Warehouses that move pallets at night, or pay drivers to shuttle between a dock and a few racks, need a driverless pallet stacker. It must fetch a pallet from the floor, carry it along a mapped route, put it on a rack beam and charge itself. Nobody walks with it, but people share its aisles.

We are a specialist truck maker selling 300 a year through dealers, who install and service the trucks with ordinary hand tools. A list price near €60,000 leaves €26,000 to build one. Our shop cuts, bends, welds, machines and paints. Regional suppliers mould, cast, forge, extrude and form, and we buy hydraulics, drives and controls from catalogues.

Work is indoors and dry, on concrete, under ISO 3691-4.

| Need | Target or limit |
|---|---|
| Load | 1,400 kg, centred 600 mm from the fork face |
| Pallet | ISO 6780, 1,000 wide, 1,200 long, open-bottomed; entry 710 wide, 100 high; last cross board starts 1,055 in |
| Highest rack beam | 2,700 mm |
| Doorways and low ceilings | 2,500 mm; forks must still reach 1,400 mm there |
| Truck length, width | at most 2,300 and 1,000 mm |
| Truck mass | at most 1,100 kg |
| Travel, loaded, clear route | at least 1.1 m/s, floor falls up to 1 % |
| Full lift, loaded | at most 40 s |
| Supply | 48 V, 4.4 kW of installed rated power |
| Work | 10 pallets an hour, 100 m each way, 4 h between charges |
| Life | 200,000 rated lifts |
| Protection | IP20 |
| People | detected across the truck's full width, both ways |

## Design

## What the pallet and the aisle allow

A counterbalanced truck needs no support in front, but it fails on mass. Within 2,300 mm, forks of 1,150 leave a body of 1,150, whose weight acts about 575 behind the fork face. Balancing 1,400 kg at 600 takes 1,400 × 600 / 575 = 1,460 kg, with no margin, against a limit of 1,100.

Legs outside the pallet would make the truck about 1,200 wide. So the legs go under the forks, and the pallet's open bottom lets both in. The forks measure 680 across, which leaves 15 a side in the entry. At 80 high they leave 20 above, and they reach 95 under the last cross board. Each fork is a channel over its leg, with 7 of clearance a side.

The load rollers centre 50 beyond the load, which therefore stays inside the wheelbase of 1,330. They take 1,400 × 1,280 / 1,330 = 1,347 kg of it. Even with half the truck's weight added, each of the four carries 449 kg of its rated 550, if the load is centred sideways. With the load 100 off centre, those of one leg could see (0.7 × 1,347 + 225) / 2 = 584 kg, so full loads must be centred.

## Lifting under a low ceiling

An ordinary two-stage mast rises half as far as its forks. With the forks at 1,400, a closed mast of 2,105 would stand at 2,765, too high for the ceiling. We therefore lift in two steps. A central cylinder with a stroke of 800 raises the carriage 1,600 through a chain while the mast stands still. Two side cylinders then raise the inner mast 1,420.

Pressure sets the order, without a sequence valve. Load and carriage weigh about 1,550 kg, or 15.2 kN. The chain doubles that on the central piston of 60: 30.4 kN / 2,827 mm² = 10.8 MPa. The side rods of 30 also lift the inner mast: 17.1 kN / 1,414 mm² = 12.1 MPa. Feed losses must stay inside that difference, so the feed pipe has a bore of 12. A switch on the mast stops the pump if the order fails. The relief valve opens at 14 MPa, and a pressure sensor stops lifting at 110 % load.

The leaf chain breaks at 100 kN, 6.6 times its load. A side rod, taken as pinned over its free 1,555, buckles at about 31 kN and sees 9.9 kN at relief pressure.

The central cylinder rides on the inner mast, so its oil must follow 1,420 of travel. A hose over a pulley would wear and need width. Instead the oil goes up through the hollow right-hand rod and down a steel pipe. Two sensor cables run over a pulley beside the chain sheave, kept taut by a spring reel.

## Fork roots and mast rollers

Each fork root carries 6.87 kN × 610 mm = 4.2 kN m. A bent channel of 6 alone would be weak there, so two S355 bars of 20 × 45 run inside it and rise to 54 at the root. Bars and channel together have about 1.3 million mm⁴, which gives some 110 MPa at the lower edge. For 200,000 lifts the welds decide, so the bars are butt-welded from both sides and dressed.

The load acts 662 behind the chain, and the carriage rollers stand 306 apart. Each takes 13.7 kN × 662 / 306 / 2 = 14.8 kN, before the carriage's own weight. They run in S355 channels with walls of 12. Shimmed acetal pads take side thrust.

## One wheel drives and steers

Two fixed driven wheels at the hood end could not turn this truck, because the load rollers do not swivel either. One steered wheel can, and it can pivot the truck between its legs.

Travel on a 1 % rise, with 2 % rolling resistance, takes 2,300 kg × 9.81 × 0.03 = 0.68 kN. A 5 N m servo through 28:1 gives 125 N m after losses, or 1.09 kN at the 230 wheel, at 1.29 m/s.

Turning the standing tyre takes about 0.7 × 11 kN × 75 mm / 4 = 144 N m at the wheel's full rating. The steering servo gives 230 N m through 215:1. A crossed roller bearing carries the turning unit.

The traction motor stands still above it, so no cable twists and steering needs no stops. The price is that a full steering turn rolls the wheel by 1/28 turn, about 26 mm, which the controller must correct.

## Keeping the drive wheel down

Rigid castors could hold the wheel off the floor over a hollow. Ours hang on sprung arms. The spring is pressed 14 at 81 N/mm, and a lever of 90 to 200 puts 0.51 kN at each castor's swivel. A stop after about 9 of rise lets the castor prop a leaning truck. The legs must then resist twist, so a cross member closes a welded box between them.

## Power, and seeing people

Travel and steering take 1,970 W, and controls 144 W. That leaves room in 4.4 kW for a 2.2 kW pump. Lifting needs 17.1 kN × 0.092 m/s = 1.6 kW.

Lifting a pallet to full height takes 13.5 Wh of work, or about 26 Wh at an assumed 52 % efficiency. Carrying it, with the return trip, takes 17.4 Wh, or 25 Wh at 70 %. Ten an hour, plus the controls and their converter's losses, draw 670 W. An 80 Ah battery, used to 80 %, lasts 4.6 h. It charges through side pads that are live only in the dock.

Two scanners sit in the front corners and a third under the carriage. The corner pockets keep them inside the outline, but narrow each view to 216°.

The corner scanners' fields meet only 90 before the nose. A foam bumper fills that gap and stops the truck on touch. The spring brake gives 1.95 kN at the wheel and rolling resistance 0.45 kN, of which a 1 % fall takes 0.23 kN. That stops 2,300 kg from 0.3 m/s in 48 mm, and an assumed 0.15 s before the brake bites adds 45. A slim rubber edge would be crushed flat by then. The bumper is 220 deep and must yield 110 after it trips, against the 93 needed.

With a pallet carried 20 off the floor, the forks would stand in the rear scanner's plane and hide what lies beside them. The controller therefore lets the truck travel only with its forks raised at least 150, except to enter or leave a pallet, and moves them through the scanner's plane at standstill. The pallet then rides at least 130 off the floor, and the scanner, whose top is at 114, sees under it.

## Making 300 a year

The cost aim rules out injection moulds for the large covers. Hood and side covers are vacuum-formed ABS, which asks for draft, round corners and trimmed edges. IP20 spares us seals between the covers. The chassis is cut, bent and welded steel, which needs no dies. The bevel case is sand-cast ductile iron with 1.5° of draft and 3 of stock on machined faces. The power unit, motors, bevel set, bearings, castors and side cylinders are bought complete.

## Building and servicing

Weldments are painted first. Castors and bogies go on, then the complete drive unit from above. The carriage slides into the inner mast from below, and both drop into the outer mast. Power unit, electronics, battery and covers follow. The nose bumper comes last, on four screws from behind the skirt, and has to come off before the front shell.

The battery slides out on the left, and oil is filled on the right. One 2 mm castor shim comes out for each 4 mm that the tyre loses in diameter. Keys, spanners and circlip pliers do most of the work, but the central cylinder's gland takes a pin spanner, and drive unit and mast need a hoist. Whether dealers can manage every job with their ordinary tools is still to be tried.

## Check against the brief

- **Load:** to be tested on the first truck. The sums above hold for a load centred sideways; 100 off centre could overload one leg's rollers. The guide rollers' rating is still to be confirmed.
- **Pallet:** met in size, with 15 a side, 20 above and 95 under the last board. Whether the truck steers in within those 15 has to be worked out from its positioning error, and tried.
- **Beam at 2,700:** met; fork tops reach 3,100.
- **2,500 doorway and ceiling:** met. The truck stands 2,215 high. With forks at 1,680 the backrest is highest, at 2,362.
- **Length and width:** met, 2,270 over the nose bumper and 878 over the stop buttons. The flank scanners, still to be added, may take up 122 more in width.
- **Mass:** estimated at 900 kg; to be weighed.
- **Travel:** met by calculation, 1.29 m/s with the hood leading. With forks leading, or above 0.5 m, the truck is held to 0.3 m/s.
- **Floor fall:** to be tested on a tilt table. At full lift we estimate stability to 4.1 % sideways with a centred load, but only 1.7 % with the load 100 off centre, when the forks lean about 200. Full loads must be lifted centred, and before release the truck must be able to detect and refuse one that is not.
- **Lift time:** 800 / 46 + 1,420 / 92 = 33 s, met by calculation.
- **Supply:** met, 48 V; motors of 4.17 kW and a control load of 144 W make 4.31 kW.
- **Work:** 4.6 h calculated; the hourly rate and run time are to be tested.
- **Life:** to be tested on an endurance rig, fork roots first.
- **IP20:** to be tested.
- **People:** missed along the flanks. A strip along each is unseen, and has no contact edge. At the nose the bumper stops the truck in time by calculation; that is to be tested with a full load. The truck sounds before starting, and starts and pivots at 0.3 m/s. That reduces the risk but does not meet the target, so conformity with ISO 3691-4 is still open. We will not release the truck to share an aisle with people until a scanner on each flank sees out past the pallet, which is wider than the body. The model still lacks those scanners and a means to detect and refuse off-centre loads. For the scanners, a place within the 97 beside the body has to be worked out; for the loads, a way to measure them, since the oil's pressure does not show to which side a load lies.
- **Cost:** not costed. Formed covers, cut steel and catalogue units serve it, but all parts and labour must be priced against the €26,000 before release.

design.py (build123d, millimetres) builds the pieces and their assembly, and ends with product, the parts list, where each made piece names the folder of its shop programs. Its other words: bodies: what moves as one, the first standing still; joins: how the copies of a body hold; joints: a tree, each at 0 in the pose drawn; stops: copies that meet at the end of a range; couples: gears, screws, belts and cables; rolls: how it runs on the floor; springs: their two ends; cables: drawn only; order: each copy with the way it comes from, and how far; show: about six seconds of the product at work; along: threaded on before the wire is fixed; carries: the load of its use; yearly: how many are made in a year; spec: the ratings, loads, sizes and flows of such a product; drives: what moves each axis; tools: tool points with their payload; unit: two parts of one bought reducer or screw. Part 1 of 6:

FILE: design.py
"""Tillerless pallet stacker AGV. The hood faces -y, the forks point to +y; y = 0 is the front of the mast covers."""
import functools
import math

from build123d import *


# ---- Travel
FREE_STROKE = 800  # central ram; the chain doubles it
MAST_STROKE = 1420
RELIEF_BAR, RATED_BAR = 140, 200  # the relief valve's setting, 15 % over the laden mast lift, and what the cylinders are built for
PAYLOAD, LOAD_CENTRE = 1400, 600  # kg, mm

# ---- Edges
EDGE_BREAK = 0.4  # the chamfer on cut edges that a hand meets; they are drawn square

# ---- The body in plan: a shallow nose, two corners, straight sides
BODY = 403  # half the width
NOSE, NOSE_R, CORNER_R = -620, 1400, 110
LAND = 12  # straight between nose and corner
NOSE_TURN = math.asin((BODY - CORNER_R) / math.hypot(NOSE_R - CORNER_R, LAND)) - math.atan(LAND / (NOSE_R - CORNER_R))
NOSE_END = NOSE_R * NOSE_TURN  # lengths along the outline, from the middle of the nose
CORNER_START = NOSE_END + LAND
SIDE_START = CORNER_START + CORNER_R * (math.pi / 2 - NOSE_TURN)
SIDE_Y = NOSE + NOSE_R - (NOSE_R - CORNER_R) * math.cos(NOSE_TURN) + LAND * math.sin(NOSE_TURN)

# ---- Covers
SKIN = 4  # wall of the plastic covers
SEAM = 1.5
HOOD_FOOT, HOOD_REAR, HOOD_TOP = 619, -2, 850
HOOD_DRAFT, HOOD_FACET, HOOD_EDGE_R = 3, 18, 10  # a facet runs round the crown, and blends into crown and wall
DECK_SLOPE = 7.5
DOME_Y, DOME_Z, DOME_R = -285, 426, 400
BROW_SLOPE, BROW_LENGTH = 22, 326  # the hood's lower edge rises from the nose to the points of the light band
BROW_STEP = (85, 30)  # a step in the hood's side, under the side cover
PANEL_Y, PANEL_Z = -474, 788
BOSS_SIZE, BOSS_R, BOSS_TAPER, BOSS_BLEND = (276, 208), 26, 30, 12
PANEL_SIZE, PANEL_R, PANEL_T = (258, 192), 16, 2
BEZEL_W, BEZEL_T, BEZEL_TAB = 9, 3, (60, 20)
PANEL_SCREWS = [(x, y) for x in (-112, 112) for y in (-79, 79)]
*LAMPS, RESET_AT = [(x, 45) for x in (-55, 0, 55)]
RESET_TRAVEL = 2
SOUNDER_AT, KEY_AT, MAIN_SWITCH_AT = (-84, -28), (0, -28), (84, -28)
PANEL_HOLES = [*LAMPS, RESET_AT, SOUNDER_AT, KEY_AT, MAIN_SWITCH_AT]
BUTTON_HOLE = 22.5  # IEC 60947-5-1
SOCKETS = [(x, -165) for x in (-280, -205, -130, 130, 205)]  # on the hood's rear deck
DECK_SCREWS = [(x, -22) for x in (-300, -100, 100, 300)]
STOP_Y, STOP_Z = -101, 748
BAND_EDGE = [(0, 494), (135, 500), (260, 518), (345, 541), (400, 563), (460, 595), (560, 655)]  # along the outline, height
BAND_INSET, BAND_LAP = 12, 34
LIGHT_HOOK = [(362, 628), (186, 602), (152, 525), (192, 527), (192, 535), (164, 533), (192, 595), (362, 621)]
LIGHT_BARS = [(208 + 23 * k, 569 + 3 * k) for k in range(4)]
LIGHT_BAR, LIGHT_LEAN = (44, 7), 60
POCKET_Z, POCKET_X, POCKET_Y = (149, 231), 205, -424
POCKET_SCOOP = [(-570, 0), (-598, 50)]  # the inner wall slopes out to the skin, so that the scanners' fields meet 90 before the nose: y, and inward from the drive cheek
SHELL_REAR = [(-300, 560), (-245, 240)]  # y, z under the side covers
SHELL_SCREWS = [(-335, 500), (-283, 300)]
COVER_OUTLINE = [(186, 1940), (80, 1835, 20), (80, 735, 40), (-50, 690, 200), (-424, 608, 55), (-335, 378, 300), (-268, 150, 60), (-470, 92), (-470, 47), (186, 47, 20)]
RECESS = [(260, 694, 35), (-285, 530, 35), (-225, 215, 35), (260, 215, 35)]
RECESS_DEPTH, RECESS_SLOPE, RECESS_R = 10, 25, 20
DOOR_SEAM_Y, DOOR_SEAM_Z = -30, (250, 575)
GRIP_AT, GRIP_SIZE, GRIP_LEAN = (-111, 640), (60, 20), 13
RECESS_SCREWS = [(y, z) for y in (-190, 130) for z in (280, 510)]
MAST_COVER_Z, MAST_COVER_X, MAST_COVER_T = (700, 2070), (342, 312), 2  # x: edges of the front and the rear flange
MAST_COVER_SCREWS = [sum(MAST_COVER_Z) / 2 + 425 * k for k in (-1, 0, 1)]
STRIP_SCREW_Y = 135
SPACER, BAND_SPACER_T, SHELL_SPACER_T = (20, 24), BAND_INSET - SKIN, RECESS_DEPTH - SKIN
BAND_SPACERS = [(60, 478), (240, 498), (540, 622)]  # along the outline, height
LIGHT_BOARD, LIGHT_BOARD_AT = (170, 108, 1.6), (215, 571)
LIGHT_PLUG = (30, -47)
LIGHT_POSTS, LIGHT_POST = [(0, -47), (0, 47)], (10, 12)
TRAY_T, TRAY_Z, TRAY_BACK = 2, (143, 237), -420
TRAY_SCREWS = [(-448, 172), (-448, 208)]
GROMMET_X, GROMMET_D = 365, 18  # the scanner's cable
SCANNER_AT, SCANNER_TURN, SCANNER_BASE, SCANNER_SCREWS = (347, -533), 45, 50, (-18, 18)
BRACKET_T, BRACKET_X, BRACKET_LEG, BRACKET_FOOT = 3, 134, (-520, -410), 36  # carries the panel
BRACKET_LAP = (715, 748)
BRACKET_SCREWS = [(side * 155, y) for side in (-1, 1) for y in (-500, -430)]
DECK_T, DECK_X, DECK_FRONT, DECK_LOW = 3, 338, -50, 795
DECK_BOLTS = [(x, 812) for x in (-200, 0, 200)]

# ---- Chassis
SKIRT_T, SKIRT_LOW, SKIRT_SIDE, SKIRT_TOP = 8, 33, 47, 90
SKIRT_RAMP = (-70, 20)  # its lower edge rises between these places, along the outline from where the side starts
BUMPER, BUMPER_Z = 220, (35, 145)  # depth of the foam bumper before the nose; it stays under the scanners' windows
BUMPER_SCREWS, BUMPER_SCREW_Z = (-200, -70, 70, 200), 62  # along the outline, height
BUMPER_LEAD = (-150, 115)  # its cable passes the shell here: along the outline, height
BASE_T = 10
FLOOR = SKIRT_TOP + BASE_T  # top of the base plate
BULKHEAD_Y, BULKHEAD_T, BULKHEAD_TOP = 52, 8, 835
CROSS_Y, CROSS_Z, CROSS_T, CROSS_R = -108, 36, 8, 10  # the cross member between the legs: its front, underside, thickness and bend
SIDE_T = 6
SIDE_X = BODY - RECESS_DEPTH - SIDE_T
BATTERY_HATCH, OIL_HATCH = ((-162, 48), (135, 452)), ((-172, 48), (225, 452))  # y and z; the battery slides out on the left, the oil is filled on the right
CHEEK_X, CHEEK_T, CHEEK_Y, CHEEK_FLANGE = 250, 10, (-530, -270), 64  # carry the drive
CASTOR_X, CASTOR_Y, CASTOR_TRAIL, CASTOR_D = 310, -495, 22, 65
CASTOR_HOLES = [(x, y) for x in (-38, 38) for y in (-38, 38)]
CASTOR_PLATE, CASTOR_WINDOW = 100, 108
SWING_Y, SWING_T, SWING_GAP, SWING_PIN = -295, 20, 4, 12  # each castor hangs on a sprung arm: its pivot, thickness, gap over the base plate, and pin
CASTOR_SHIMS, CASTOR_SHIM_T = 3, 2  # between castor and arm; one comes out for each 4 mm that the drive tyre loses in diameter
CASTOR_TOP = FLOOR + SWING_GAP - CASTOR_SHIMS * CASTOR_SHIM_T
SWING_Z = FLOOR + SWING_GAP + SWING_T / 2
SWING_EARS = (CHEEK_X + 1.5, SIDE_X - 1.5)  # outer faces
SWING_RISE = 2.5  # degrees, 9 mm at the castor, which then props the truck against a lean
SWING_DROP = math.degrees(math.atan(SWING_GAP / (SWING_Y - CASTOR_Y - CASTOR_WINDOW / 2)))  # 5.5 mm at the castor
SPRING_Y, SPRING_D, SPRING_WIRE, SPRING_COILS = -385, 42, 6.5, 5  # 81 N/mm
SPRING_FREE, SPRING_FITTED = 84, 70  # each castor bears 0.55 kN, and 0.7 kN at its stop, so the drive wheel keeps 3.9 kN or more
SPRING_TOP = SWING_Z + SWING_T / 2 + SPRING_FITTED
GUIDE_NECK, GUIDE_BODY, GUIDE_FLANGE = 18, 27, (46, 6)  # the spring's guide
PUMP_X, PUMP_Y, PUMP_Z, PUMP_BRACKET_T = 208, -85, 367, 8  # the valve block's mounting face
PUMP_SCREWS = [(PUMP_Y + dy, PUMP_Z) for dy in (-41, 41)]  # 82 apart, as on standard power units
BATTERY, BATTERY_AT = (470, 180, 290), (-83, -52)
BATTERY_PLUG, BATTERY_PLUG_Z, BATTERY_HANDLE_Z = (26, 90, 40), 235, 170  # on the end that faces the hatch
BATTERY_KEY, BATTERY_KEY_AT = (16, 14), (-104, 45)  # a peg on its front: diameter and length; x and z
BATTERY_LUG, BATTERY_SCREW_X = (30, 5), BATTERY[0] / 2 + 16  # length and thickness
RAIL_T, RAIL_H, RAIL_Y = 20, 40, (-60, 60)  # lift the battery over the left hose
LIP_T, LIP_H, LIP_X, LIP_FLARE = 4, 65, (-330, -300, 170), 15  # guide the battery's sides
BATTERY_STOP_T, BATTERY_STOP_AT = 4, (BATTERY_HATCH[0][0] - 16, FLOOR + RAIL_H + BATTERY_KEY_AT[1])  # y and z of its screw
CONTACTS, CONTACTS_AT, CONTACTS_NECK = (170, 84, 16), (-90, 155), 22  # charging contacts on the right side: y and z
CONTACTS_SCREWS = [(CONTACTS_AT[0] + dy, CONTACTS_AT[1]) for dy in (-74, 74)]
ENCODER_AT, ENCODER_Z = (-100, 180), 36
SENSOR_SHELF_X, SENSOR_SHELF_T = 150, 6
REAR_SCANNER_Y = 230  # under the carriage's arch: it looks over the lowered forks, and under the raised ones
REEL_D, REEL_X, REEL_Y = 104, (48, 128), 168  # pays out the fork cables: 2.15 m of each are out when all is down, 3.55 m at full lift
REEL_SCREWS = [(REEL_X[1] + 10, REEL_Y + dy) for dy in (-20, 20)]
MAST_SWITCH_AT = (180, 180)  # in the bulkhead, facing the inner mast's foot tie
ENCODER_HOLE, FLOOR_HOLE_Y = (-160, 69), -180  # the shelf's cables pass the bulkhead, the cross member and the base plate
BUSH_D = 24  # of the bushes in those three holes
ENCODER_SCREWS = [(ENCODER_AT[0] + dx, ENCODER_AT[1] - 52) for dx in (-25, 25)]

# ---- Legs and forks: 680 across and 1150 long, they enter an open-bottom ISO 6780 pallet, 1000 x 1200, which opens 710
FORK_X, FORK_W, FORK_T, FORK_R = 250, 180, 6, 8
FORK_Z, FORK_LENGTH = (20, 80), 1150
FORK_TAPER, FORK_NOSE_R = 12, 58
FORK_BAR, FORK_BAR_LENGTH = (20, 45), 800
FORK_HEEL_H, FORK_HEEL, FORK_HEEL_END = FORK_Z[1] - FORK_Z[0] - FORK_T, 40, 60  # a bar's heel: its height, its length, and where it has run out
FORK_LEAD_IN = 4  # leads a fork down over its leg, which it clears by 7 a side
FORK_WINDOW = (100, 160)
LEG_W, LEG_Z, LEG_Y, LEG_CHEEK_T = 90, (22, 72), (-140, 840), 12
UPRIGHT_FOOT_Y = (-20, 200)
BOGIE_Y, BOGIE_Z, BOGIE_SPAN, BOGIE_T = 930, 47, 46, 8
LOAD_ROLLER_D, LOAD_ROLLER_W, PIN_D = 70, 70, 20
ROLLER_PIN = PIN_D - 0.02  # g6 in the 6204 bearings
SPRING_PIN = (5, 40, 1)  # ISO 8752: diameter, length, wall
CHEEK_OFFSET = (LEG_W + LEG_CHEEK_T) / 2  # from a leg's middle to a cheek's

# ---- Mast
CHANNEL_DEPTH, CHANNEL_T = 120, 12
OUTER_X, OUTER_Y, OUTER_FLANGE = 332, 60, 60  # back of the web, front face
INNER_X, INNER_Y, INNER_FLANGE = 265, 95, 90
INNER_LOW, MAST_TOP = 85, 2080
HEAD_T, HEAD_X, HEAD_Y = 25, 378, (30, INNER_Y)
TIE_X, TIE_T, MID_TIE_Z, TOP_TIE_LOW = 219, 12, (868, 942), 2037
FOOT_TIE_T, FOOT_TIE_TOP, SHELF_T, SHELF_X = 25, 195, 25, 48
FOOT_TIE_EAR = (165, 70)  # the foot tie's ends rise at 45 degrees: where they reach their height, and by how much
LAP_T = 8  # foot tie and pipe lugs stand so far before the inner uprights, and pass the bulkhead with 27 mm for a finger (ISO 13854)
FOOT_TIE_Y = INNER_Y - LAP_T + FOOT_TIE_T  # its back
ROLLER_D, ROLLER_W, ROLLER_BORE = 95.4, 25, 35
PAD_D, PAD_T, PAD_FLOOR, PAD_PLAY = 48, 14.5, 5, 0.5  # it may wear by 3, and gets a thicker shim after each 1
PAD_SHIM_T, PAD_SLEEVE = 2, (8.4, 14, PAD_FLOOR)
PAD_WASHER = (8.4, 24, 2)  # ISO 7093
MAST_ROLLER_Z, CARRIAGE_ROLLER_Z = (140, 590), (122, 428)
STUB_SPIGOT = 25
LIFT_X, LIFT_Y, LIFT_STEADY_Z, LIFT_STEADY_R = 362, 92, 1750, 30  # side cylinders
LIFT_BARREL, LIFT_ROD, LIFT_HEAD = (45, 36), (30, 16), (40, 60)  # outside and bore; diameter and length of the rod's head
LIFT_PORT_Z, ROD_PORT_Z = 127, 2042
PIPE_PORT, PIPE_PORT_DEPTH, PIPE_STUD = 18, 15, 12  # ISO 9974 port M18 x 1.5, its thread's depth, and the length of what screws into it
ROD_BOSS_D, ROD_BOSS_REACH = 32, 40  # the port's boss on a rod's head, faced flat for the seal
ROD_SEAT_Y = LIFT_Y - ROD_BOSS_REACH
BANJO_D, BANJO_H, BANJO_STOP = 32, 30, 25  # its eye; from the bolt's axis to the pipe's end
BANJO_SEAL = (18.7, 21.3, 26, 1.5)  # bonded seal: inside of the lip, inside and outside of the steel ring, thickness
BANJO_Y = ROD_SEAT_Y - BANJO_SEAL[3] - BANJO_H / 2
LIFT_NIPPLE_REACH = 22  # brings hexagon and union through the bulkhead, into the bay
FEED_X = 160  # the central cylinder's pipe runs down beside the right inner upright
FEED_D, FEED_WALL, FEED_BEND_R = 15, 1.5, 30  # EN 10305-4; it loses 0.7 bar with cold oil
FEED_BORE, FEED_Y = FEED_D - 2 * FEED_WALL, INNER_Y + FEED_D / 2
FEED_FOOT_X, NIPPLE_STOP = 115, 14  # its foot passes inside the carriage's roller plate, and ends so far from the barrel
SADDLE_W, SADDLE_T, SADDLE_REACH, SADDLE_END = 16, 1.5, 19, 27  # its clips: band; screw and end, from the pipe's axis
SADDLE_X, TIE_SADDLE_Z = FEED_X - SADDLE_REACH, sum(MID_TIE_Z) / 2
LUG_X, LUG_H, LUG_Z = (131, 200), 24, [TIE_SADDLE_Z + 490 * k for k in (-1, 1, 2)]  # three more clips stand on lugs
GUARD_X, GUARD_Z, GUARD_TAB_Z, GUARD_T = (253, 277, 317), (1200, 1815), (1466, 1613), 3
GUARD_SCREWS = [(304, 1482), (304, 1590)]
COVER_SCREW_X = OUTER_X - CHANNEL_T / 2

# ---- Central cylinder and sheave head
RAM_Y = 165
BARREL_D, BORE, ROD_D, GLAND_D = 70, 60, 40, 80  # the rated load takes 109 bar here and 121 bar in the side cylinders; feed and friction use 7 of the 12 between, so the free lift runs first
FUNNEL, MOUTH_D, MOUTH_ANGLE = (64, BORE + 0.3), BORE + 0.9, 15  # the piston's seal is led in by a cone in the collar, then by the barrel's mouth
COLLAR_Z, GLAND_TOP = (1137, 1196), 1219
GLAND_THREAD, GLAND_NOSE, VENT_D = 68, 56, 3  # M68 x 2
ROD_BUSH, WIPER = (44, 40), (50, 7)  # seats: diameter and length
RAM_FOOT, RAM_BRACKET_T = FOOT_TIE_TOP + SHELF_T, 15
RAM_BASE_H, RAM_SPIGOT, RAM_PORT, PISTON_H = 60, 10, 40, 50
PISTON_Z = COLLAR_Z[1] - GLAND_NOSE - FREE_STROKE - PISTON_H
SEAL_GROOVE, WEAR_GROOVE = (BORE - 10, 8, 16), (BORE - 3, 26, 36)  # diameter, from, to
YOKE, YOKE_WINDOW, SHEAVE_Z = (78, 64, 156), (56, 132), 1312
YOKE_EDGE_R = 4
ROD_TOP = SHEAVE_Z - YOKE[2] / 2
SHEAVE_D, SHEAVE_TREAD, SHEAVE_W, SHEAVE_PIN = 102, 92, 46, 25
SHEAVE_BEARING = (25, 47, 30)
CHAIN_H = 15  # ISO 4347 leaf chain BL566 (LH1066): pitch 15.875, 32 wide, breaks at 100 kN; the tread is 5.8 pitches across
CHAIN_R = (SHEAVE_TREAD + CHAIN_H) / 2
ANCHOR_SLEEVE, ANCHOR_COMB = (22, 2.5, 64), (137, 182)  # diameter, wall, length; heights over the bracket's underside, which leave 48 mm to take up the chain's wear
ANCHOR_HOLE = 16.5
PULLEY_X, PULLEY_W, PULLEY_ROOT = 46, 58, 72
PULLEY_GROOVES = (15.5, 42.5)

# ---- Carriage
CARRIAGE_Y, CARRIAGE_T, CARRIAGE_TOP = 230, 40, 470
HORN_X, HORN_W, HORN_TOP = 175, 40, 740  # two horns of the carriage plate stand behind the backrest
ROLLER_PLATE_X, ROLLER_PLATE_Y, ROLLER_PLATE_T = 170, 120, 25  # outer face, and front edge, which passes the feed pipe at 10 mm
ROLLER_PLATE_FOOT = (15, 40)  # it reaches down behind a fork's inner heel: length and height of its sole
HEEL_RIB, HEEL_RIB_AT = (30, 20, 140), (336, 28)  # its size; x and z of its foot
ARCH_X, ARCH_TOP, WINDOW_Z = 138, 124, (205, 395)  # openings of the carriage plate; the rear scanner stands in the arch
BACKREST_X, BACKREST_Z, BACKREST_BAR_Z, BACKREST_T = 408, (150, 762), 545, 10
BACKREST_SCREWS = [(side * x, z) for side in (-1, 1) for x, z in ((335, 172), (HORN_X, 440), (HORN_X, 700))]
CHAIN_BLOCK_SCREWS = [(0, 225), (0, 265)]
WIRE_EYE_Z = 430
PALLET_SENSOR, PALLET_SENSOR_AT = (11, 20, 31), (-40, CARRIAGE_Y - 2, FORK_Z[1] + 11)  # its size, and its lens, which faces the edge of a carried pallet's deck
PALLET_SENSOR_SCREWS = [(-8, side * 12.7) for side in (-1, 1)]  # y and z from the lens, an inch apart
SENSOR_TAB_T, SENSOR_TAB_LAP = 5, 18
ARCH_CLIP = (10, 152)  # the sensors' leads cross over the arch: x and z of their clip
SENSOR_NUT = 17  # across flats
HUB, HUB_AT, HUB_GLAND = (70, 26, 22), (75, 432), (12, 15)  # joins the fork sensors
HUB_SCREWS = [(HUB_AT[0] + side * 29, HUB_AT[1]) for side in (-1, 1)]
FORK_ROOT = CARRIAGE_Y + CARRIAGE_T
FORK_TIP = FORK_ROOT + BACKREST_T + FORK_LENGTH
FORK_NOTCH = FORK_W - 2 * (FORK_T + FORK_BAR[0])  # in the carriage plate, over a leg

# ---- Crossbeam and sensor arm
BEAM_Y, BEAM_Z, BEAM_T, BEAM_R = -60, (1860, 1958), 12, 30
BEAM_FOOT_X, BEAM_FOOT_LOW, BEAM_FOOT_T = 262, 1818, 8
BEAM_BOLTS = [(283, 1840), (305, 1840), (294, 1935)]
ARM_X, ARM_T, ARM_FRONT, ARM_CHIN, ARM_TOP = 67, 4, -210, 2092, 2158
ARM_SCREWS = [(x, z) for x in (-45, 45) for z in (1887, 1932)]
ARM_WEB_R, ARM_WEB_TURN = 130, 75
ARM_BLANKS = [(x, turn) for x in (-45, 45) for turn in (13, 64)]  # four small screws in the web's curve: x, and degrees round it
BEAM_HOLES = [(128, 1870), (128, 1905)]
ARM_BACK_R, ARM_BACK_CENTRE, ARM_BACK_TURN = 185, (-226, 1965), 48
CAP_T = 4
LIDAR_Y, LIDAR_SCREW_R = -155, 43
CAMERA_AT, ARM_LIGHT_HOLE = (17, 2131), (-30, -10)
ANTENNA_AT, ANTENNA_SCREWS = (267, -78), [(246, 1885), (286, 1920)]

# ---- Drive unit, about the steering axis
DRIVE_Y = -400
WHEEL_D, WHEEL_W, WHEEL_WEB, STUD_R = 230, 75, (-17, -5), 40
AXLE_Z = WHEEL_D / 2
HUB_BEARING, HUB_BEARING_X = (40, 68, 42), 24
PINION_BEARING = (25, 52, 37)
INPUT_BEARING, INPUT_BEARING_Z = (20, 47, 20.6), 283  # 3204
BEVEL_SHIM_T = 1  # behind the crown wheel and under the pinion's bearing; picked to set the pair's marked distances
HUB_SEAL = (50, 65, 8)
HUB_BORE, PINION_BORE, SHEAVE_BORE = (size[1] - 0.03 for size in (HUB_BEARING, PINION_BEARING, SHEAVE_BEARING))  # tight seats
CASE_X, CASE_R, CASE_W, CASE_TOP = (11, 41, 112), 88, 140, 236  # x: nose, inner face, cover face
CASE_NOSE_R, CASE_DRAFT, CASE_STOCK = 44, 1.5, 3
CHAMBER_X, CHAMBER_R, CASE_BOLT_R = 73, 73, 80.5
CROWN_END, CROWN_SEAT = 96, 35
LEVEL_PLUG, DRAIN_PLUG, BREATHER = (45, -10), (0, -62), (0, 62)  # in the case's cover
BEVEL_RATIO = 42 / 6
SPUR_MODULE, SPUR_TEETH, SPUR_Z = 1.5, (20, 80), (257, 277)
SPUR_X = SPUR_MODULE * sum(SPUR_TEETH) / 2
SPUR_BORE, SPUR_SEAT_Z = 22, 267
STEER_MODULE, STEER_TEETH, STEER_Z = 2.5, (20, 123), (280, 302)
STEER_Y = STEER_MODULE * sum(STEER_TEETH) / 2
STEER_REDUCTION = 35
BACKLASH, LEAD_IN = 0.15, 1
PAN_D, PAN_FLOOR, PAN_BOLT_R, PAN_NIPPLE_Z = 296, 254, 135, 266
PAN_VENT_TURN, PAN_VENT_Z = -15, 272  # a relief valve above the grease
CASE_BOLTS = [(x, y) for x in (54, 100) for y in (-38, 38)]
DOWEL_D, DOWEL_LENGTH, DOWEL_DEPTH = 8, 24, 14  # ISO 2338 m6, and the depth of its seats in pan and steering gear
DOWEL_SLOT = (DOWEL_D + 2, DOWEL_D + 0.04)  # the second dowel of a pair enters a slot that points at the first, so their distance is free
CASE_DOWELS = [(77, -52), (77, 52)]
PAN_DOWEL_TURN = 60
PAN_FIXTURE_HOLES = [(0, -95), (0, 95)]  # the pan is screwed down by these while either face is milled
SLEW, SLEW_Z, SLEW_PITCH, SLEW_BOLT_R = (115, 240, 28), 304, 178, (69.5, 108.5)
SLEW_SPIGOT, SLEW_REGISTER = SLEW[0] - 0.05, SLEW[1] + 0.2
INPUT_SHAFT, INPUT_BORE = INPUT_BEARING[0] + 0.01, INPUT_BEARING[1]  # ground, k5 and H7
COUPLING, COUPLING_Z, COUPLING_BORE = (40, 66, 25), 309, 18  # jaw coupling of size 19: diameter, length, and each hub's length
DRIVE_PLATE_Z = (330, 350)
DRIVE_BOLTS = [(side * 208, y) for side in (-1, 1) for y in (-100, 0, 100)]
MOTOR_FLANGE, MOTOR_SPIGOT, MOTOR_BOLT_R, MOTOR_SHAFT = 130, 110, 72.5, 22
MOTOR_SPACER = (168, 40)
MOTOR_Z = DRIVE_PLATE_Z[1] + MOTOR_SPACER[1]
ANGLE_SENSOR_TURN, ANGLE_SENSOR_PILOT = 150, 57  # where the steering encoder stands round the gear
ANGLE_SENSOR_SCREWS = [(side * 33, side * 19) for side in (-1, 1)]
REDUCER_FLANGE, REDUCER_SPIGOT, REDUCER_BOLT_R, REDUCER_SHAFT = 90, 80, 50, 20
REDUCER_PLATE_T = 12
REDUCER_PLATE_BOLTS = [(x, y) for x in (-68, 68) for y in (-25, 30)]

# ---- Electrics
PLATE_X, PLATE_Z, PLATE_T = (-370, 370), (445, 785), 6
PLATE_NOTCH = (190, 620)  # round the power unit
PLATE_SCREWS = [(PLATE_X[0] + 12, PLATE_Z[0] + 12), (PLATE_NOTCH[0] - 12, PLATE_Z[0] + 12), (PLATE_X[1] - 12, PLATE_NOTCH[1] + 12), (PLATE_X[0] + 12, PLATE_Z[1] - 12), (PLATE_X[1] - 12, PLATE_Z[1] - 12)]
DEVICES = {  # width, height, depth; x, z on the plate
    "Traction drive": ((180, 110, 60), (-255, 525)), "Steering drive": ((120, 110, 40), (-95, 525)),
    "Main contactor": ((60, 70, 70), (8, 525)), "Main fuse": ((70, 80, 35), (82, 525)), "Minus bar": ((44, 80, 30), (146, 525)),
    "Navigation computer": ((170, 120, 55), (-252, 700)), "Safety controller": ((100, 110, 90), (-110, 700)), "Converter": ((56, 120, 40), (-15, 700)),
    "Charge contactor": ((50, 60, 55), (200, 700)), "Precharge relay": ((40, 60, 30), (260, 700)), "Hood socket": ((56, 70, 30), (320, 700))}
HOOD_HUB, HOOD_HUB_Y = (200, 50, 30), -110  # under the hood's rear deck
DEVICE_SCREWS = [(x, z + side * (h / 2 + 7)) for (_, h, _), (x, z) in DEVICES.values() for side in (-1, 1)]
CLIP_D, CLIP_W, CLIP_T, CLIP_REACH, CLIP_END = 12, 10, 1.2, 14, 19  # nylon P-clip; its screw and its end, from the loop's axis
CLIP_RISE, CLIP_LEGS = CLIP_D / 2 + CLIP_T, 2 * CLIP_T + 0.2
SIDE_CLIP = (-14, 620)  # its loop: y and z on a side plate
BEAM_CLIPS, BEAM_CLIP_Z = (-131, -81), 1889
BOARD, BOARD_AT, BOARD_LIFT = (120, 90, 1.6), (95, 700), 10
BOARD_HOLES = [(x, y) for x in (-55, 55) for y in (-40, 40)]
BOARD_PLUGS = {"supply": (-40, 36), "plus channel": (-20, 36), "minus channel": (0, 36), "inputs": (30, 36),
               "brake": (-40, -36), "valve": (-20, -36), "pump": (0, -36), "left light": (20, -36), "right light": (40, -36)}


LOW = (Align.CENTER, Align.CENTER, Align.MIN)
HIGH = (Align.CENTER, Align.CENTER, Align.MAX)
SIDES = (-1, 1)
CLEARANCE = {3: 3.4, 4: 4.5, 5: 5.5, 6: 6.6, 8: 9, 10: 11, 12: 13.5, 16: 17.5}
PITCH = {3: 0.5, 4: 0.7, 5: 0.8, 6: 1, 8: 1.25, 10: 1.5, 12: 1.75, 16: 2, 20: 2.5}


def sin(degrees):
    return math.sin(math.radians(degrees))


def cos(degrees):
    return math.cos(math.radians(degrees))


def tan(degrees):
    return math.tan(math.radians(degrees))


def circle_of(radius, count, start=0):
    """Points of a bolt circle."""
    return [(radius * cos(start + 360 * k / count), radius * sin(start + 360 * k / count)) for k in range(count)]


def shape(corners, plane=Plane.XY):
    """A sketch through corners (u, v), or (u, v, radius) where they are rounded."""
    with BuildSketch(plane) as sketch:
        Polygon(*[c[:2] for c in corners], align=None)
        for u, v, radius in (c for c in corners if len(c) == 3):
            fillet(sketch.vertices().sort_by_distance((u, v, 0))[0], radius)
    return sketch.sketch


def both_sides(corners):
    """The corners of a right half, and their mirror images."""
    return [*corners, *[(-c[0], *c[1:]) for c in reversed(corners) if c[0]]]


def half_section(corners):
    """The section of a turned piece about z: corners (diameter, z)."""
    return shape([(c[0] / 2, *c[1:]) for c in corners], Plane.XZ)


def folded(corners, thickness, radius, plane=Plane.XY):
    """The section of a bent sheet: one face runs through the corners, and the metal lies to their left."""
    points = [Vector(*c) for c in corners]
    ways = [(b - a).normalized() for a, b in zip(points, points[1:])]
    lefts = [Vector(-way.Y, way.X) for way in ways]
    near, far = [corners[0]], [tuple(points[0] + lefts[0] * thickness)[:2]]
    for point, a, b in zip(points[1:-1], lefts, lefts[1:]):
        turns_left = a.cross(b).Z > 0
        near.append((point.X, point.Y, radius + thickness * turns_left))
        far.append((*tuple(point + (a + b) * (thickness / (1 + a.dot(b))))[:2], radius + thickness * (not turns_left)))
    return shape([*near, corners[-1], tuple(points[-1] + lefts[-1] * thickness)[:2], *reversed(far)], plane)


def on_body(s, z=0, inset=0):
    """The point s along the body's outline from the middle of the nose (+ to the right), at height z, inset from the skin."""
    run = abs(s)
    nose = min(run, NOSE_END) / NOSE_R
    land = min(max(run - NOSE_END, 0), LAND)
    turn = nose + min(max(run - CORNER_START, 0), SIDE_START - CORNER_START) / CORNER_R
    x = (NOSE_R - CORNER_R) * math.sin(nose) + land * math.cos(nose) + (CORNER_R - inset) * math.sin(turn)
    y = NOSE + NOSE_R - (NOSE_R - CORNER_R) * math.cos(nose) + land * math.sin(nose) - (CORNER_R - inset) * math.cos(turn)
    return Vector(math.copysign(x, s), y + max(run - SIDE_START, 0), z)


def along_side(y):
    """How far along the outline the side reaches y."""
    return SIDE_START + y - SIDE_Y


def on_skin(s, z, inset=0):
    """The plane that touches the body there: x along the outline, y up, z outward."""
    return Plane(on_body(s, z, inset), x_dir=on_body(s + 0.01) - on_body(s - 0.01), z_dir=on_body(s) - on_body(s, inset=1))


def body_plan(inset, rear, z=0):
    """The body's outline, closed at y = rear."""
    at = functools.partial(on_body, inset=inset)
    with BuildSketch(Plane.XY.offset(z)) as plan:
        with BuildLine():
            ThreePointArc(at(-NOSE_END), at(0), at(NOSE_END))
            for side in SIDES:
                Line(at(side * NOSE_END), at(side * CORNER_START))
                ThreePointArc(*[at(side * s) for s in (CORNER_START, (CORNER_START + SIDE_START) / 2, SIDE_START)])
                Line(at(side * SIDE_START), at(side * along_side(rear)))
            Line(at(-along_side(rear)), at(along_side(rear)))
        make_face()
    return plan.sketch


def wall_plan(inset, thickness, rear, z=0):
    """A wall that follows the body's outline back to y = rear."""
    return body_plan(inset, rear, z) - body_plan(inset + thickness, rear + 1, z)


def stencil(runs):
    """A cut square to the body's wall. Its outline is runs of (s, z), end to end: two points give a straight edge, more a curve."""
    faces = []
    for run in runs:
        curve = Edge.make_line(*run) if len(run) == 2 else Edge.make_spline([Vector(*p) for p in run])
        steps = max(2, round(curve.length / 8))
        spots = [curve @ (k / steps) for k in range(steps + 1)]
        rims = [Edge.make_spline([on_body(p.X, p.Y, inset) for p in spots], parameters=list(range(steps + 1))) for inset in (-6, 24)]
        faces.append(Face.make_surface_from_curves(*rims))
    return Shell(faces)


def straight(corners):
    """Straight runs round a polygon."""
    return list(zip(corners, [*corners[1:], corners[0]]))


def cut_wall(wall, runs, inside=True):
    """What lies inside, or outside, a stencil."""
    parts = wall.solid().split(stencil(runs), keep=Keep.ALL)
    return sorted(parts, key=lambda part: part.bounding_box().diagonal)[0 if inside else -1]


def facing(point, way):
    """A place whose z points that way."""
    return Plane(point, z_dir=way).location


def spots(plane, points):
    """Places on a plane."""
    return [plane.location * Pos(*point) for point in points]


def front(y):
    """The upright plane at y that faces the hood; its coordinates are x and z."""
    return Plane.XZ.offset(-y)


def blind_thread(d, depth):
    """A blind tapped hole, with its drill three pitches deeper."""
    Cylinder(d / 2, depth, align=HIGH, mode=Mode.SUBTRACT)
    Cylinder((d - PITCH[d]) / 2, depth + 3 * PITCH[d], align=HIGH, mode=Mode.SUBTRACT)


def lead_in(d):
    """Chamfers the mouth of a bore."""
    Cone(d / 2 - LEAD_IN, d / 2 + LEAD_IN, 2 * LEAD_IN, align=HIGH, mode=Mode.SUBTRACT)


def gear_section(module, teeth, z):
    """Involute teeth of 20 degrees, 2.25 modules deep; a gap lies on +x."""
    pitch = module * teeth / 2
    base, root, tip = pitch * cos(20), pitch - 1.25 * module, pitch + module

    def involute(r):
        angle = math.acos(min(base / r, 1))
        return math.tan(angle) - angle

    def flank(r, tooth, side):
        half = (math.pi * module / 2 - BACKLASH) / (2 * pitch) + involute(pitch) - involute(r)
        angle = (tooth + 0.5) * 2 * math.pi / teeth + side * half
        return r * math.cos(angle), r * math.sin(angle)

    start = max(base, root)
    radii = [start + (tip - start) * k / 4 for k in range(5)]
    edges = []
    for tooth in range(teeth):
        for side in SIDES:
            edges.append(Edge.make_spline([Vector(*flank(r, tooth, side)) for r in radii]))
            if start > root:
                edges.append(Edge.make_line(flank(root, tooth, side), flank(start, tooth, side)))
        edges.append(Edge.make_three_point_arc(flank(tip, tooth, -1), flank(tip, tooth, 0), flank(tip, tooth, 1)))
        edges.append(Edge.make_three_point_arc(flank(root, tooth, 1), flank(root, tooth + 0.5, 0), flank(root, tooth + 1, -1)))
    return Pos(0, 0, z) * Face(Wire(edges))


# ================================================================ Covers
BROW = Plane((0, NOSE, HOOD_FOOT), x_dir=(1, 0, 0), z_dir=(0, -sin(BROW_SLOPE), cos(BROW_SLOPE)))
PANEL = Plane((0, PANEL_Y, PANEL_Z), x_dir=(1, 0, 0), z_dir=BROW.z_dir)
DECK = Plane((0, 0, HOOD_TOP), x_dir=(1, 0, 0), z_dir=(0, -sin(DECK_SLOPE), cos(DECK_SLOPE)))
STOP_PLANES = [Plane((side * (BODY - (STOP_Z - HOOD_FOOT) * tan(HOOD_DRAFT)), STOP_Y, STOP_Z), x_dir=(0, side, 0), z_dir=(side * cos(HOOD_DRAFT), 0, sin(HOOD_DRAFT))) for side in SIDES]


def brow_point(along, across=0):
    """(s, z) on the body's side of a point of the brow's plane."""
    point = BROW.from_local_coords((0, along, across))
    return along_side(point.Y), point.Z


@functools.cache
def hood_body(wall, below=0, rear=40):
    """The hood as a solid lump, wall under its skin; it runs on below its foot and behind its rear edge."""
    foot, core = HOOD_FOOT - below, HOOD_EDGE_R  # a sharp core, grown by the radius of the facet's edges
    with BuildPart() as lump:
        extrude(body_plan(core - (below + core) * tan(HOOD_DRAFT), rear, foot - core), 300, dir=(0, 0, 1), taper=HOOD_DRAFT)
        with BuildSketch(Plane.YZ) as profile:
            with Locations((DOME_Y, DOME_Z)):
                Circle(DOME_R - core)
            deck = [(y, HOOD_TOP + y * tan(DECK_SLOPE) - core / cos(DECK_SLOPE)) for y in (DOME_Y, 200)]
            Polygon(*deck, (200, DOME_Z), (DOME_Y, DOME_Z), align=None)
            fillet(profile.vertices().sort_by_distance((DOME_Y, HOOD_TOP, 0))[0], 40 + core)
        extrude(amount=500, both=True, mode=Mode.INTERSECT)
        crown = [face for face in lump.faces() if face.normal_at().Z > 0.3]
        chamfer([edge for face in crown for edge in face.edges() if (abs(edge.center().X) > 1 or edge.center().Y < PANEL_Y)], HOOD_FACET)
        offset(amount=core - wall)
        split(bisect_by=Plane.XY.offset(foot))
        shrink = wall * (1 - sin(BOSS_TAPER)) / cos(BOSS_TAPER) - 70 * tan(BOSS_TAPER)
        with BuildPart(mode=Mode.PRIVATE) as boss:
            with BuildSketch(PANEL.offset(-wall - 70)):
                RectangleRounded(BOSS_SIZE[0] - 2 * shrink, BOSS_SIZE[1] - 2 * shrink, BOSS_R - shrink)
            extrude(amount=70, taper=BOSS_TAPER)
            fillet(boss.faces().sort_by(Axis(PANEL.origin, PANEL.z_dir))[-1].edges(), 10 - wall)
        add(boss.part)
        fillet(lump.edges(Select.NEW), BOSS_BLEND + wall)
    return lump.part


def make_hood():
    """Vacuum-formed ABS; its lower edge is routed along the brow."""
    with BuildPart() as hood:
        add(hood_body(0))
        add(hood_body(SKIN, 10, 60), mode=Mode.SUBTRACT)
        split(bisect_by=Plane.XZ.offset(-HOOD_REAR))
        drop, step = BROW_STEP
        notch = [(-20, 0), (BROW_LENGTH, 0), (BROW_LENGTH, -drop), (BROW_LENGTH + step, -drop), (BROW_LENGTH + step, -200), (-20, -200)]
        extrude(shape(notch, Plane(BROW.origin, x_dir=BROW.y_dir, z_dir=(1, 0, 0))), 500, both=True, mode=Mode.SUBTRACT)
        for plane, spots, d in ((PANEL, PANEL_HOLES, BUTTON_HOLE), (PANEL, PANEL_SCREWS, CLEARANCE[5]), (DECK, SOCKETS, BUTTON_HOLE),
                                (DECK, DECK_SCREWS, CLEARANCE[5]), *[(plane, [(0, 0)], BUTTON_HOLE) for plane in STOP_PLANES]):
            with Locations(plane), Locations(*spots):
                Hole(d / 2, 3 * SKIN)
    return hood.part


def band_edge(drop=0):
    """The light band's lower edge from the left point to the right one."""
    s, z = brow_point(BROW_LENGTH - SEAM, -32)
    half = [(u, v - drop) for u, v in (*BAND_EDGE, (s, z))]
    return [(-u, v) for u, v in reversed(half[1:])] + half


def make_front_shell():
    """ABS sheet, bent hot over a form; a window for a scanner in each corner."""
    top = band_edge()
    right = [top[-1], brow_point(BROW_LENGTH - SEAM, -150), *[(along_side(y), z) for y, z in SHELL_REAR], (along_side(SHELL_REAR[-1][0]), SKIRT_TOP)]
    rim = [*right, *[(-s, z) for s, z in reversed(right)]]
    with BuildPart() as shell:
        extrude(wall_plan(0, SKIN, 0), HOOD_TOP, dir=(0, 0, 1))
        add(cut_wall(shell.part, [top, *straight(rim)[:-1]]), mode=Mode.REPLACE)
        for side in SIDES:
            ends, (sill, head) = (side * POCKET_X, side * along_side(POCKET_Y)), POCKET_Z
            add(cut_wall(shell.part, straight([(ends[0], sill), (ends[1], sill), (ends[1], head), (ends[0], head)]), inside=False), mode=Mode.REPLACE)
        with Locations(Plane.YZ), Locations(*SHELL_SCREWS):
            Hole(CLEARANCE[5] / 2, 500)
        with Locations(on_skin(*BUMPER_LEAD)):
            Hole(12 / 2, 2 * SKIN)
    return shell.part


def light_bar_corners(side, s, z, play):
    """A slanted bar of the light band, as (s, z) corners."""
    length, width = LIGHT_BAR[0] / 2 + play, LIGHT_BAR[1] / 2 + play
    return [(side * (s + u * cos(LIGHT_LEAN) - v * sin(LIGHT_LEAN)), z + u * sin(LIGHT_LEAN) + v * cos(LIGHT_LEAN)) for u, v in ((length, width), (-length, width), (-length, -width), (length, -width))]


def hook_corners(side, play):
    """The hooked line of the light band, as (s, z) corners."""
    with BuildLine() as line:
        Polyline(*LIGHT_HOOK, close=True)
    rim = line.wire().offset_2d(play, Kind.INTERSECTION) if play else line.wire()
    return [(side * (edge @ 0).X, (edge @ 0).Y) for edge in rim.order_edges()]


def make_light_band():
    """Black acrylic, bent hot; it laps behind the shell and the hood."""
    low = band_edge(BAND_LAP)
    tip = brow_point(BROW_LENGTH + 12, 14)
    high = [(s, HOOD_FOOT + (on_body(s).Y - NOSE) * tan(BROW_SLOPE) + 15) for s in (0, 150, 300, 380, 460, 560)] + [tip]
    high = [(-s, z) for s, z in reversed(high[1:])] + high
    with BuildPart() as band:
        extrude(wall_plan(BAND_INSET, SKIN, 0), HOOD_TOP, dir=(0, 0, 1))
        add(cut_wall(band.part, [low, (low[-1], high[-1]), high[::-1], (high[0], low[0])]), mode=Mode.REPLACE)
        for side in SIDES:
            for corners in (hook_corners(side, 0.2), *[light_bar_corners(side, s, z, 0.2) for s, z in LIGHT_BARS]):
                add(cut_wall(band.part, straight(corners), inside=False), mode=Mode.REPLACE)
    return band.part


def light_hook(side):
    """A light guide of blue acrylic, glued flush into the band."""
    with BuildPart() as hook:
        extrude(wall_plan(BAND_INSET, SKIN, 0), HOOD_TOP, dir=(0, 0, 1))
        add(cut_wall(hook.part, straight(hook_corners(side, 0))), mode=Mode.REPLACE)
    return hook.part


def make_right_light_hook():
    return light_hook(1)


def make_left_light_hook():
    return light_hook(-1)


def make_light_bar():
    with BuildPart() as bar:
        Box(LIGHT_BAR[0] - 0.2, LIGHT_BAR[1], SKIN, align=HIGH)
    return bar.part


@functools.cache
def side_slab(under):
    """All that lies behind the side cover's outer face, or with under = SKIN behind its inner face."""
    face = SKIN - under
    with BuildPart() as slab:
        extrude(shape([(-520, 0), (330, 0), (330, 1990), (-520, 1990)], Plane.YZ.offset(face)), -30 - face)
        with BuildSketch(Plane.YZ.offset(face)):
            add(shape(RECESS))
            if under:
                offset(amount=under * tan(RECESS_SLOPE / 2))
        extrude(amount=-RECESS_DEPTH, taper=90 - RECESS_SLOPE, mode=Mode.SUBTRACT)
        rim, floor = (slab.faces().filter_by(Axis.X).sort_by(Axis.X)[k] for k in (-1, -2))
        fillet(rim.inner_wires()[0].edges(), RECESS_R - under)
        fillet(floor.edges(), RECESS_R - SKIN + under)
    return slab.part


@functools.cache
def side_cover():
    """Vacuum-formed ABS, routed; x = 0 is the face that lies on the body."""
    with BuildPart() as cover:
        extrude(shape(COVER_OUTLINE, Plane.YZ), 20, both=True)
        add(side_slab(0), mode=Mode.INTERSECT)
        add(side_slab(SKIN), mode=Mode.SUBTRACT)
        with BuildSketch(Plane.YZ):
            with Locations(GRIP_AT):
                SlotOverall(*GRIP_SIZE, rotation=GRIP_LEAN)
            with Locations(*SHELL_SCREWS, *RECESS_SCREWS, *[(STRIP_SCREW_Y, z) for z in MAST_COVER_SCREWS]):
                Circle(CLEARANCE[5] / 2)
        extrude(amount=30, both=True, mode=Mode.SUBTRACT)
        with BuildSketch(Plane.YZ.offset(SKIN - RECESS_DEPTH - 1.5)):  # a seam line
            SlotCenterPoint((DOOR_SEAM_Y, sum(DOOR_SEAM_Z) / 2), (DOOR_SEAM_Y, DOOR_SEAM_Z[1]), 4)
        extrude(amount=3, mode=Mode.SUBTRACT)
    return cover.part


def make_right_side_cover():
    with BuildPart() as cover:
        add(side_cover())
        with BuildSketch(Plane.YZ), Locations(CONTACTS_AT):  # the charging contacts stand through it
            RectangleRounded(CONTACTS[0] + 4, CONTACTS[1] + 4, 8)
        extrude(amount=30, both=True, mode=Mode.SUBTRACT)
    return cover.part


def make_left_side_cover():
    with BuildPart() as cover:
        add(mirror(side_cover(), Plane.YZ, mode=Mode.PRIVATE))
    return cover.part


def make_band_spacer():
    """ABS, solvent-glued between the shell and the light band"""
    with BuildPart() as block:
        Box(*SPACER, BAND_SPACER_T, align=HIGH)
        fillet(block.edges().filter_by(Axis.Z), 3)
    return block.part


def make_shell_spacer():
    """ABS, solvent-glued inside the shell, where it is screwed to the side plate"""
    with BuildPart() as block:
        Box(*SPACER, SHELL_SPACER_T, align=HIGH)
        fillet(block.edges().filter_by(Axis.Z), 3)
        Hole(CLEARANCE[5] / 2)
    return block.part


def make_light_post():
    """Glued behind the band; takes a tapping screw"""
    d, height = LIGHT_POST
    with BuildPart() as post:
        Cylinder(d / 2, height, align=HIGH)
        Hole(1.1)
    return post.part


def make_light_board():
    with BuildPart() as board:
        Box(*LIGHT_BOARD, align=LOW)
        with Locations(*LIGHT_POSTS):
            Hole(1.6)
    return board.part


def make_panel():
    with BuildPart() as panel:
        with BuildSketch():
            RectangleRounded(*PANEL_SIZE, PANEL_R)
            with Locations(*PANEL_HOLES):
                Circle(BUTTON_HOLE / 2, mode=Mode.SUBTRACT)
            with Locations(*PANEL_SCREWS):
                Circle(CLEARANCE[5] / 2, mode=Mode.SUBTRACT)
        extrude(amount=PANEL_T)
    return panel.part

def make_bezel():
    """The panel's frame, with a finger tab in front."""
    width, length = PANEL_SIZE
    with BuildPart() as bezel:
        with BuildSketch():
            RectangleRounded(width, length, PANEL_R)
            RectangleRounded(width - 2 * BEZEL_W, length - 2 * BEZEL_W, PANEL_R - BEZEL_W, mode=Mode.SUBTRACT)
            with Locations((0, (BEZEL_W - length) / 2)):
                RectangleRounded(*BEZEL_TAB, 4)
            with Locations(*PANEL_SCREWS):
                Circle(9)
                Circle(CLEARANCE[5] / 2, mode=Mode.SUBTRACT)
        extrude(amount=BEZEL_T)
    return bezel.part


def make_panel_bracket():
    """A bridge over the traction motor that carries the panel and the front of the hood"""
    top, low = PANEL.offset(-SKIN), BRACKET_LAP[0]
    (near, _), *edge, (far, _) = [tuple(top.from_local_coords((0, y, z)))[1:] for y, z in ((-90, -20), (-90, -20), (-90, 1), (90, 1), (90, -20), (90, -20))]
    with BuildPart() as bracket:
        across = Plane(top.origin, x_dir=(1, 0, 0), z_dir=-top.y_dir)
        extrude(folded([(BRACKET_X, -150), (BRACKET_X, 0), (-BRACKET_X, 0), (-BRACKET_X, -150)], BRACKET_T, BRACKET_T, across), 150, both=True)
        extrude(shape([(near, low), *edge, (far, low)], Plane.YZ), 200, both=True, mode=Mode.INTERSECT)
        with BuildSketch(top):
            with Locations((0, 4)):
                RectangleRounded(208, 132, 10)
            with Locations(*PANEL_SCREWS):
                Circle(CLEARANCE[5] / 2)
        extrude(amount=-BRACKET_T, mode=Mode.SUBTRACT)
    return bracket.part


def make_bracket_leg():
    """y = 0 is its middle"""
    (near, far), low = BRACKET_LEG, DRIVE_PLATE_Z[1]
    with BuildPart() as leg:
        extrude(folded([(BRACKET_X, BRACKET_LAP[1]), (BRACKET_X, low), (BRACKET_X + BRACKET_FOOT, low)], BRACKET_T, BRACKET_T, Plane.XZ), (far - near) / 2, both=True)
        with Locations(*[(x, y - (near + far) / 2, low) for x, y in BRACKET_SCREWS if x > 0]):
            Hole(CLEARANCE[6] / 2, 5)
    return leg.part


def make_deck():
    """Closes the gap between hood and mast, and carries the hood's rear edge."""
    under = DECK.offset(-SKIN)
    height = lambda y: under.origin.Z + (y - under.origin.Y) * tan(DECK_SLOPE)
    with BuildPart() as deck:
        extrude(folded([(BULKHEAD_Y, DECK_LOW), (BULKHEAD_Y, height(BULKHEAD_Y)), (DECK_FRONT, height(DECK_FRONT))], DECK_T, DECK_T, Plane.YZ), DECK_X, both=True)
        with Locations(*spots(under, DECK_SCREWS)):
            Hole(CLEARANCE[5] / 2, 5)
        with Locations(*spots(front(BULKHEAD_Y), DECK_BOLTS)):
            Hole(CLEARANCE[6] / 2, 5)
    return deck.part


def make_mast_cover():
    """Hides a side cylinder and the cables beside it; turned over, it serves the other side. z = 0 is its middle."""
    rear, t = OUTER_Y + CHANNEL_DEPTH + MAST_COVER_T, MAST_COVER_T
    middle = sum(MAST_COVER_Z) / 2
    with BuildPart() as cover:
        extrude(folded([(MAST_COVER_X[0], 0), (BODY, 0), (BODY, rear), (MAST_COVER_X[1], rear)], t, 2 * t), MAST_COVER_Z[1] - middle, both=True)
        with Locations(*[facing((COVER_SCREW_X, rear, z - middle), (0, 1, 0)) for z in MAST_COVER_SCREWS]):
            Hole(CLEARANCE[6] / 2, 5)
        with Locations(*[facing((BODY, STRIP_SCREW_Y, z - middle), (1, 0, 0)) for z in MAST_COVER_SCREWS]):
            Hole(CLEARANCE[5] / 2, 5)
    return cover.part


def make_pocket_wall():
    """Back and inner wall of a scanner pocket; turned over, it serves the other side. z = 0 is its middle."""
    half = (TRAY_Z[1] - TRAY_Z[0]) / 2 - TRAY_T
    with BuildPart() as wall:
        extrude(folded([(BODY - SKIN - 2, TRAY_BACK), (CHEEK_X, TRAY_BACK), *[(CHEEK_X - inward, y) for y, inward in POCKET_SCOOP]], TRAY_T, TRAY_T), half, both=True)
        with Locations(*[facing((CHEEK_X, y, z - sum(TRAY_Z) / 2), (1, 0, 0)) for y, z in TRAY_SCREWS]):
            Hole(CLEARANCE[6] / 2, 5)
        with Locations(facing((GROMMET_X, TRAY_BACK, 0), (0, 1, 0))):
            Hole(GROMMET_D / 2, 5)
    return wall.part


def make_pocket_plate():
    """Floor or roof of a scanner pocket."""
    scoop = [(CHEEK_X - inward, y) for y, inward in POCKET_SCOOP]
    with BuildPart() as plate:
        extrude(shape([*scoop, (scoop[-1][0], NOSE), (BODY, NOSE), (BODY, TRAY_BACK), (CHEEK_X, TRAY_BACK)]), TRAY_T / 2, both=True)
        extrude(body_plan(SKIN + 1, 0), TRAY_T, both=True, mode=Mode.INTERSECT)
        with Locations(Pos(SCANNER_AT) * Rot(0, 0, SCANNER_TURN)), Locations(*[(x, 0) for x in SCANNER_SCREWS]):
            Hole(CLEARANCE[4] / 2)
    return plate.part


def make_guard_plate():
    with BuildPart() as plate:
        (inner, edge, tip), (low, high), (under, over) = GUARD_X, GUARD_Z, GUARD_TAB_Z
        with BuildSketch():
            add(shape([(inner, low, 3), (edge, low, 3), (edge, under, 4), (tip, under, 10), (tip, over, 10), (edge, over, 4), (edge, high, 3), (inner, high, 3)]))
            with Locations(*GUARD_SCREWS):
                Circle(CLEARANCE[8] / 2, mode=Mode.SUBTRACT)
        extrude(amount=GUARD_T / 2, both=True)
    return plate.part


# ================================================================ Crossbeam and sensor arm
def make_crossbeam():
    """Ties the outer uprights together and carries the arm."""
    end, (low, high) = OUTER_Y - BEAM_FOOT_T, BEAM_Z
    with BuildPart() as beam:
        extrude(folded([(-OUTER_X, end), (-OUTER_X, BEAM_Y), (OUTER_X, BEAM_Y), (OUTER_X, end)], BEAM_T, BEAM_R, Plane.XY.offset(low - 30)), high - low + 30)
        extrude(shape([(-100, low), (20, low, 28), (20, low - 40), (-100, low - 40)], Plane.YZ), 400, both=True, mode=Mode.SUBTRACT)
        for points, d in ((ARM_SCREWS, 8), (ANTENNA_SCREWS, 5), ([(x, BEAM_CLIP_Z - CLIP_REACH) for x in BEAM_CLIPS], 4), (BEAM_HOLES, 4)):
            with Locations(*spots(front(BEAM_Y), points)):
                Hole(d / 2, BEAM_T + 1)
    return beam.part


def make_beam_foot():
    with BuildPart() as foot:
        with BuildSketch():
            add(shape([(BEAM_FOOT_X, BEAM_FOOT_LOW, 5), (OUTER_X + 6, BEAM_FOOT_LOW, 5), (OUTER_X + 6, BEAM_Z[1] + 4, 5), (BEAM_FOOT_X, BEAM_Z[1] + 4, 5)]))
            with Locations(*BEAM_BOLTS):
                Circle(CLEARANCE[8] / 2, mode=Mode.SUBTRACT)
        extrude(amount=BEAM_FOOT_T / 2, both=True)
    return foot.part


def arm_back_point(turn, inset=0):
    return ARM_BACK_CENTRE[0] + (ARM_BACK_R - inset) * cos(turn), ARM_BACK_CENTRE[1] + (ARM_BACK_R - inset) * sin(turn)


def make_arm_side():
    heel, nape = arm_back_point(0), arm_back_point(ARM_BACK_TURN)
    with BuildPart() as side:
        with BuildSketch(Plane.YZ):
            with BuildLine():
                Polyline((-104, 1945), (-101, BEAM_Z[0]), (BEAM_Y, BEAM_Z[0]), (BEAM_Y, heel[1]), heel)
                RadiusArc(heel, nape, -ARM_BACK_R)
                Polyline(nape, (nape[0], ARM_TOP), (ARM_FRONT, ARM_TOP), (ARM_FRONT, ARM_CHIN))
                ThreePointArc((ARM_FRONT, ARM_CHIN), (-133, 2028), (-104, 1945))
            make_face()
        extrude(amount=ARM_T / 2, both=True)
    return side.part


ARM_KNEE = (BEAM_Y - ARM_T, ARM_CHIN - (BEAM_Y - ARM_T - ARM_FRONT - CAP_T) / tan(ARM_WEB_TURN))
ARM_THROAT = Plane((0, ARM_FRONT + CAP_T, ARM_CHIN), x_dir=(1, 0, 0), z_dir=(0, -cos(ARM_WEB_TURN), -sin(ARM_WEB_TURN)))
ARM_WEB_CENTRE = (ARM_KNEE[0] - ARM_WEB_R, ARM_KNEE[1] - ARM_WEB_R * tan(ARM_WEB_TURN / 2))
ARM_BLANK_PLACES = [facing((x, ARM_WEB_CENTRE[0] + ARM_WEB_R * cos(turn), ARM_WEB_CENTRE[1] + ARM_WEB_R * sin(turn)), (0, -cos(turn), -sin(turn))) for x, turn in ARM_BLANKS]
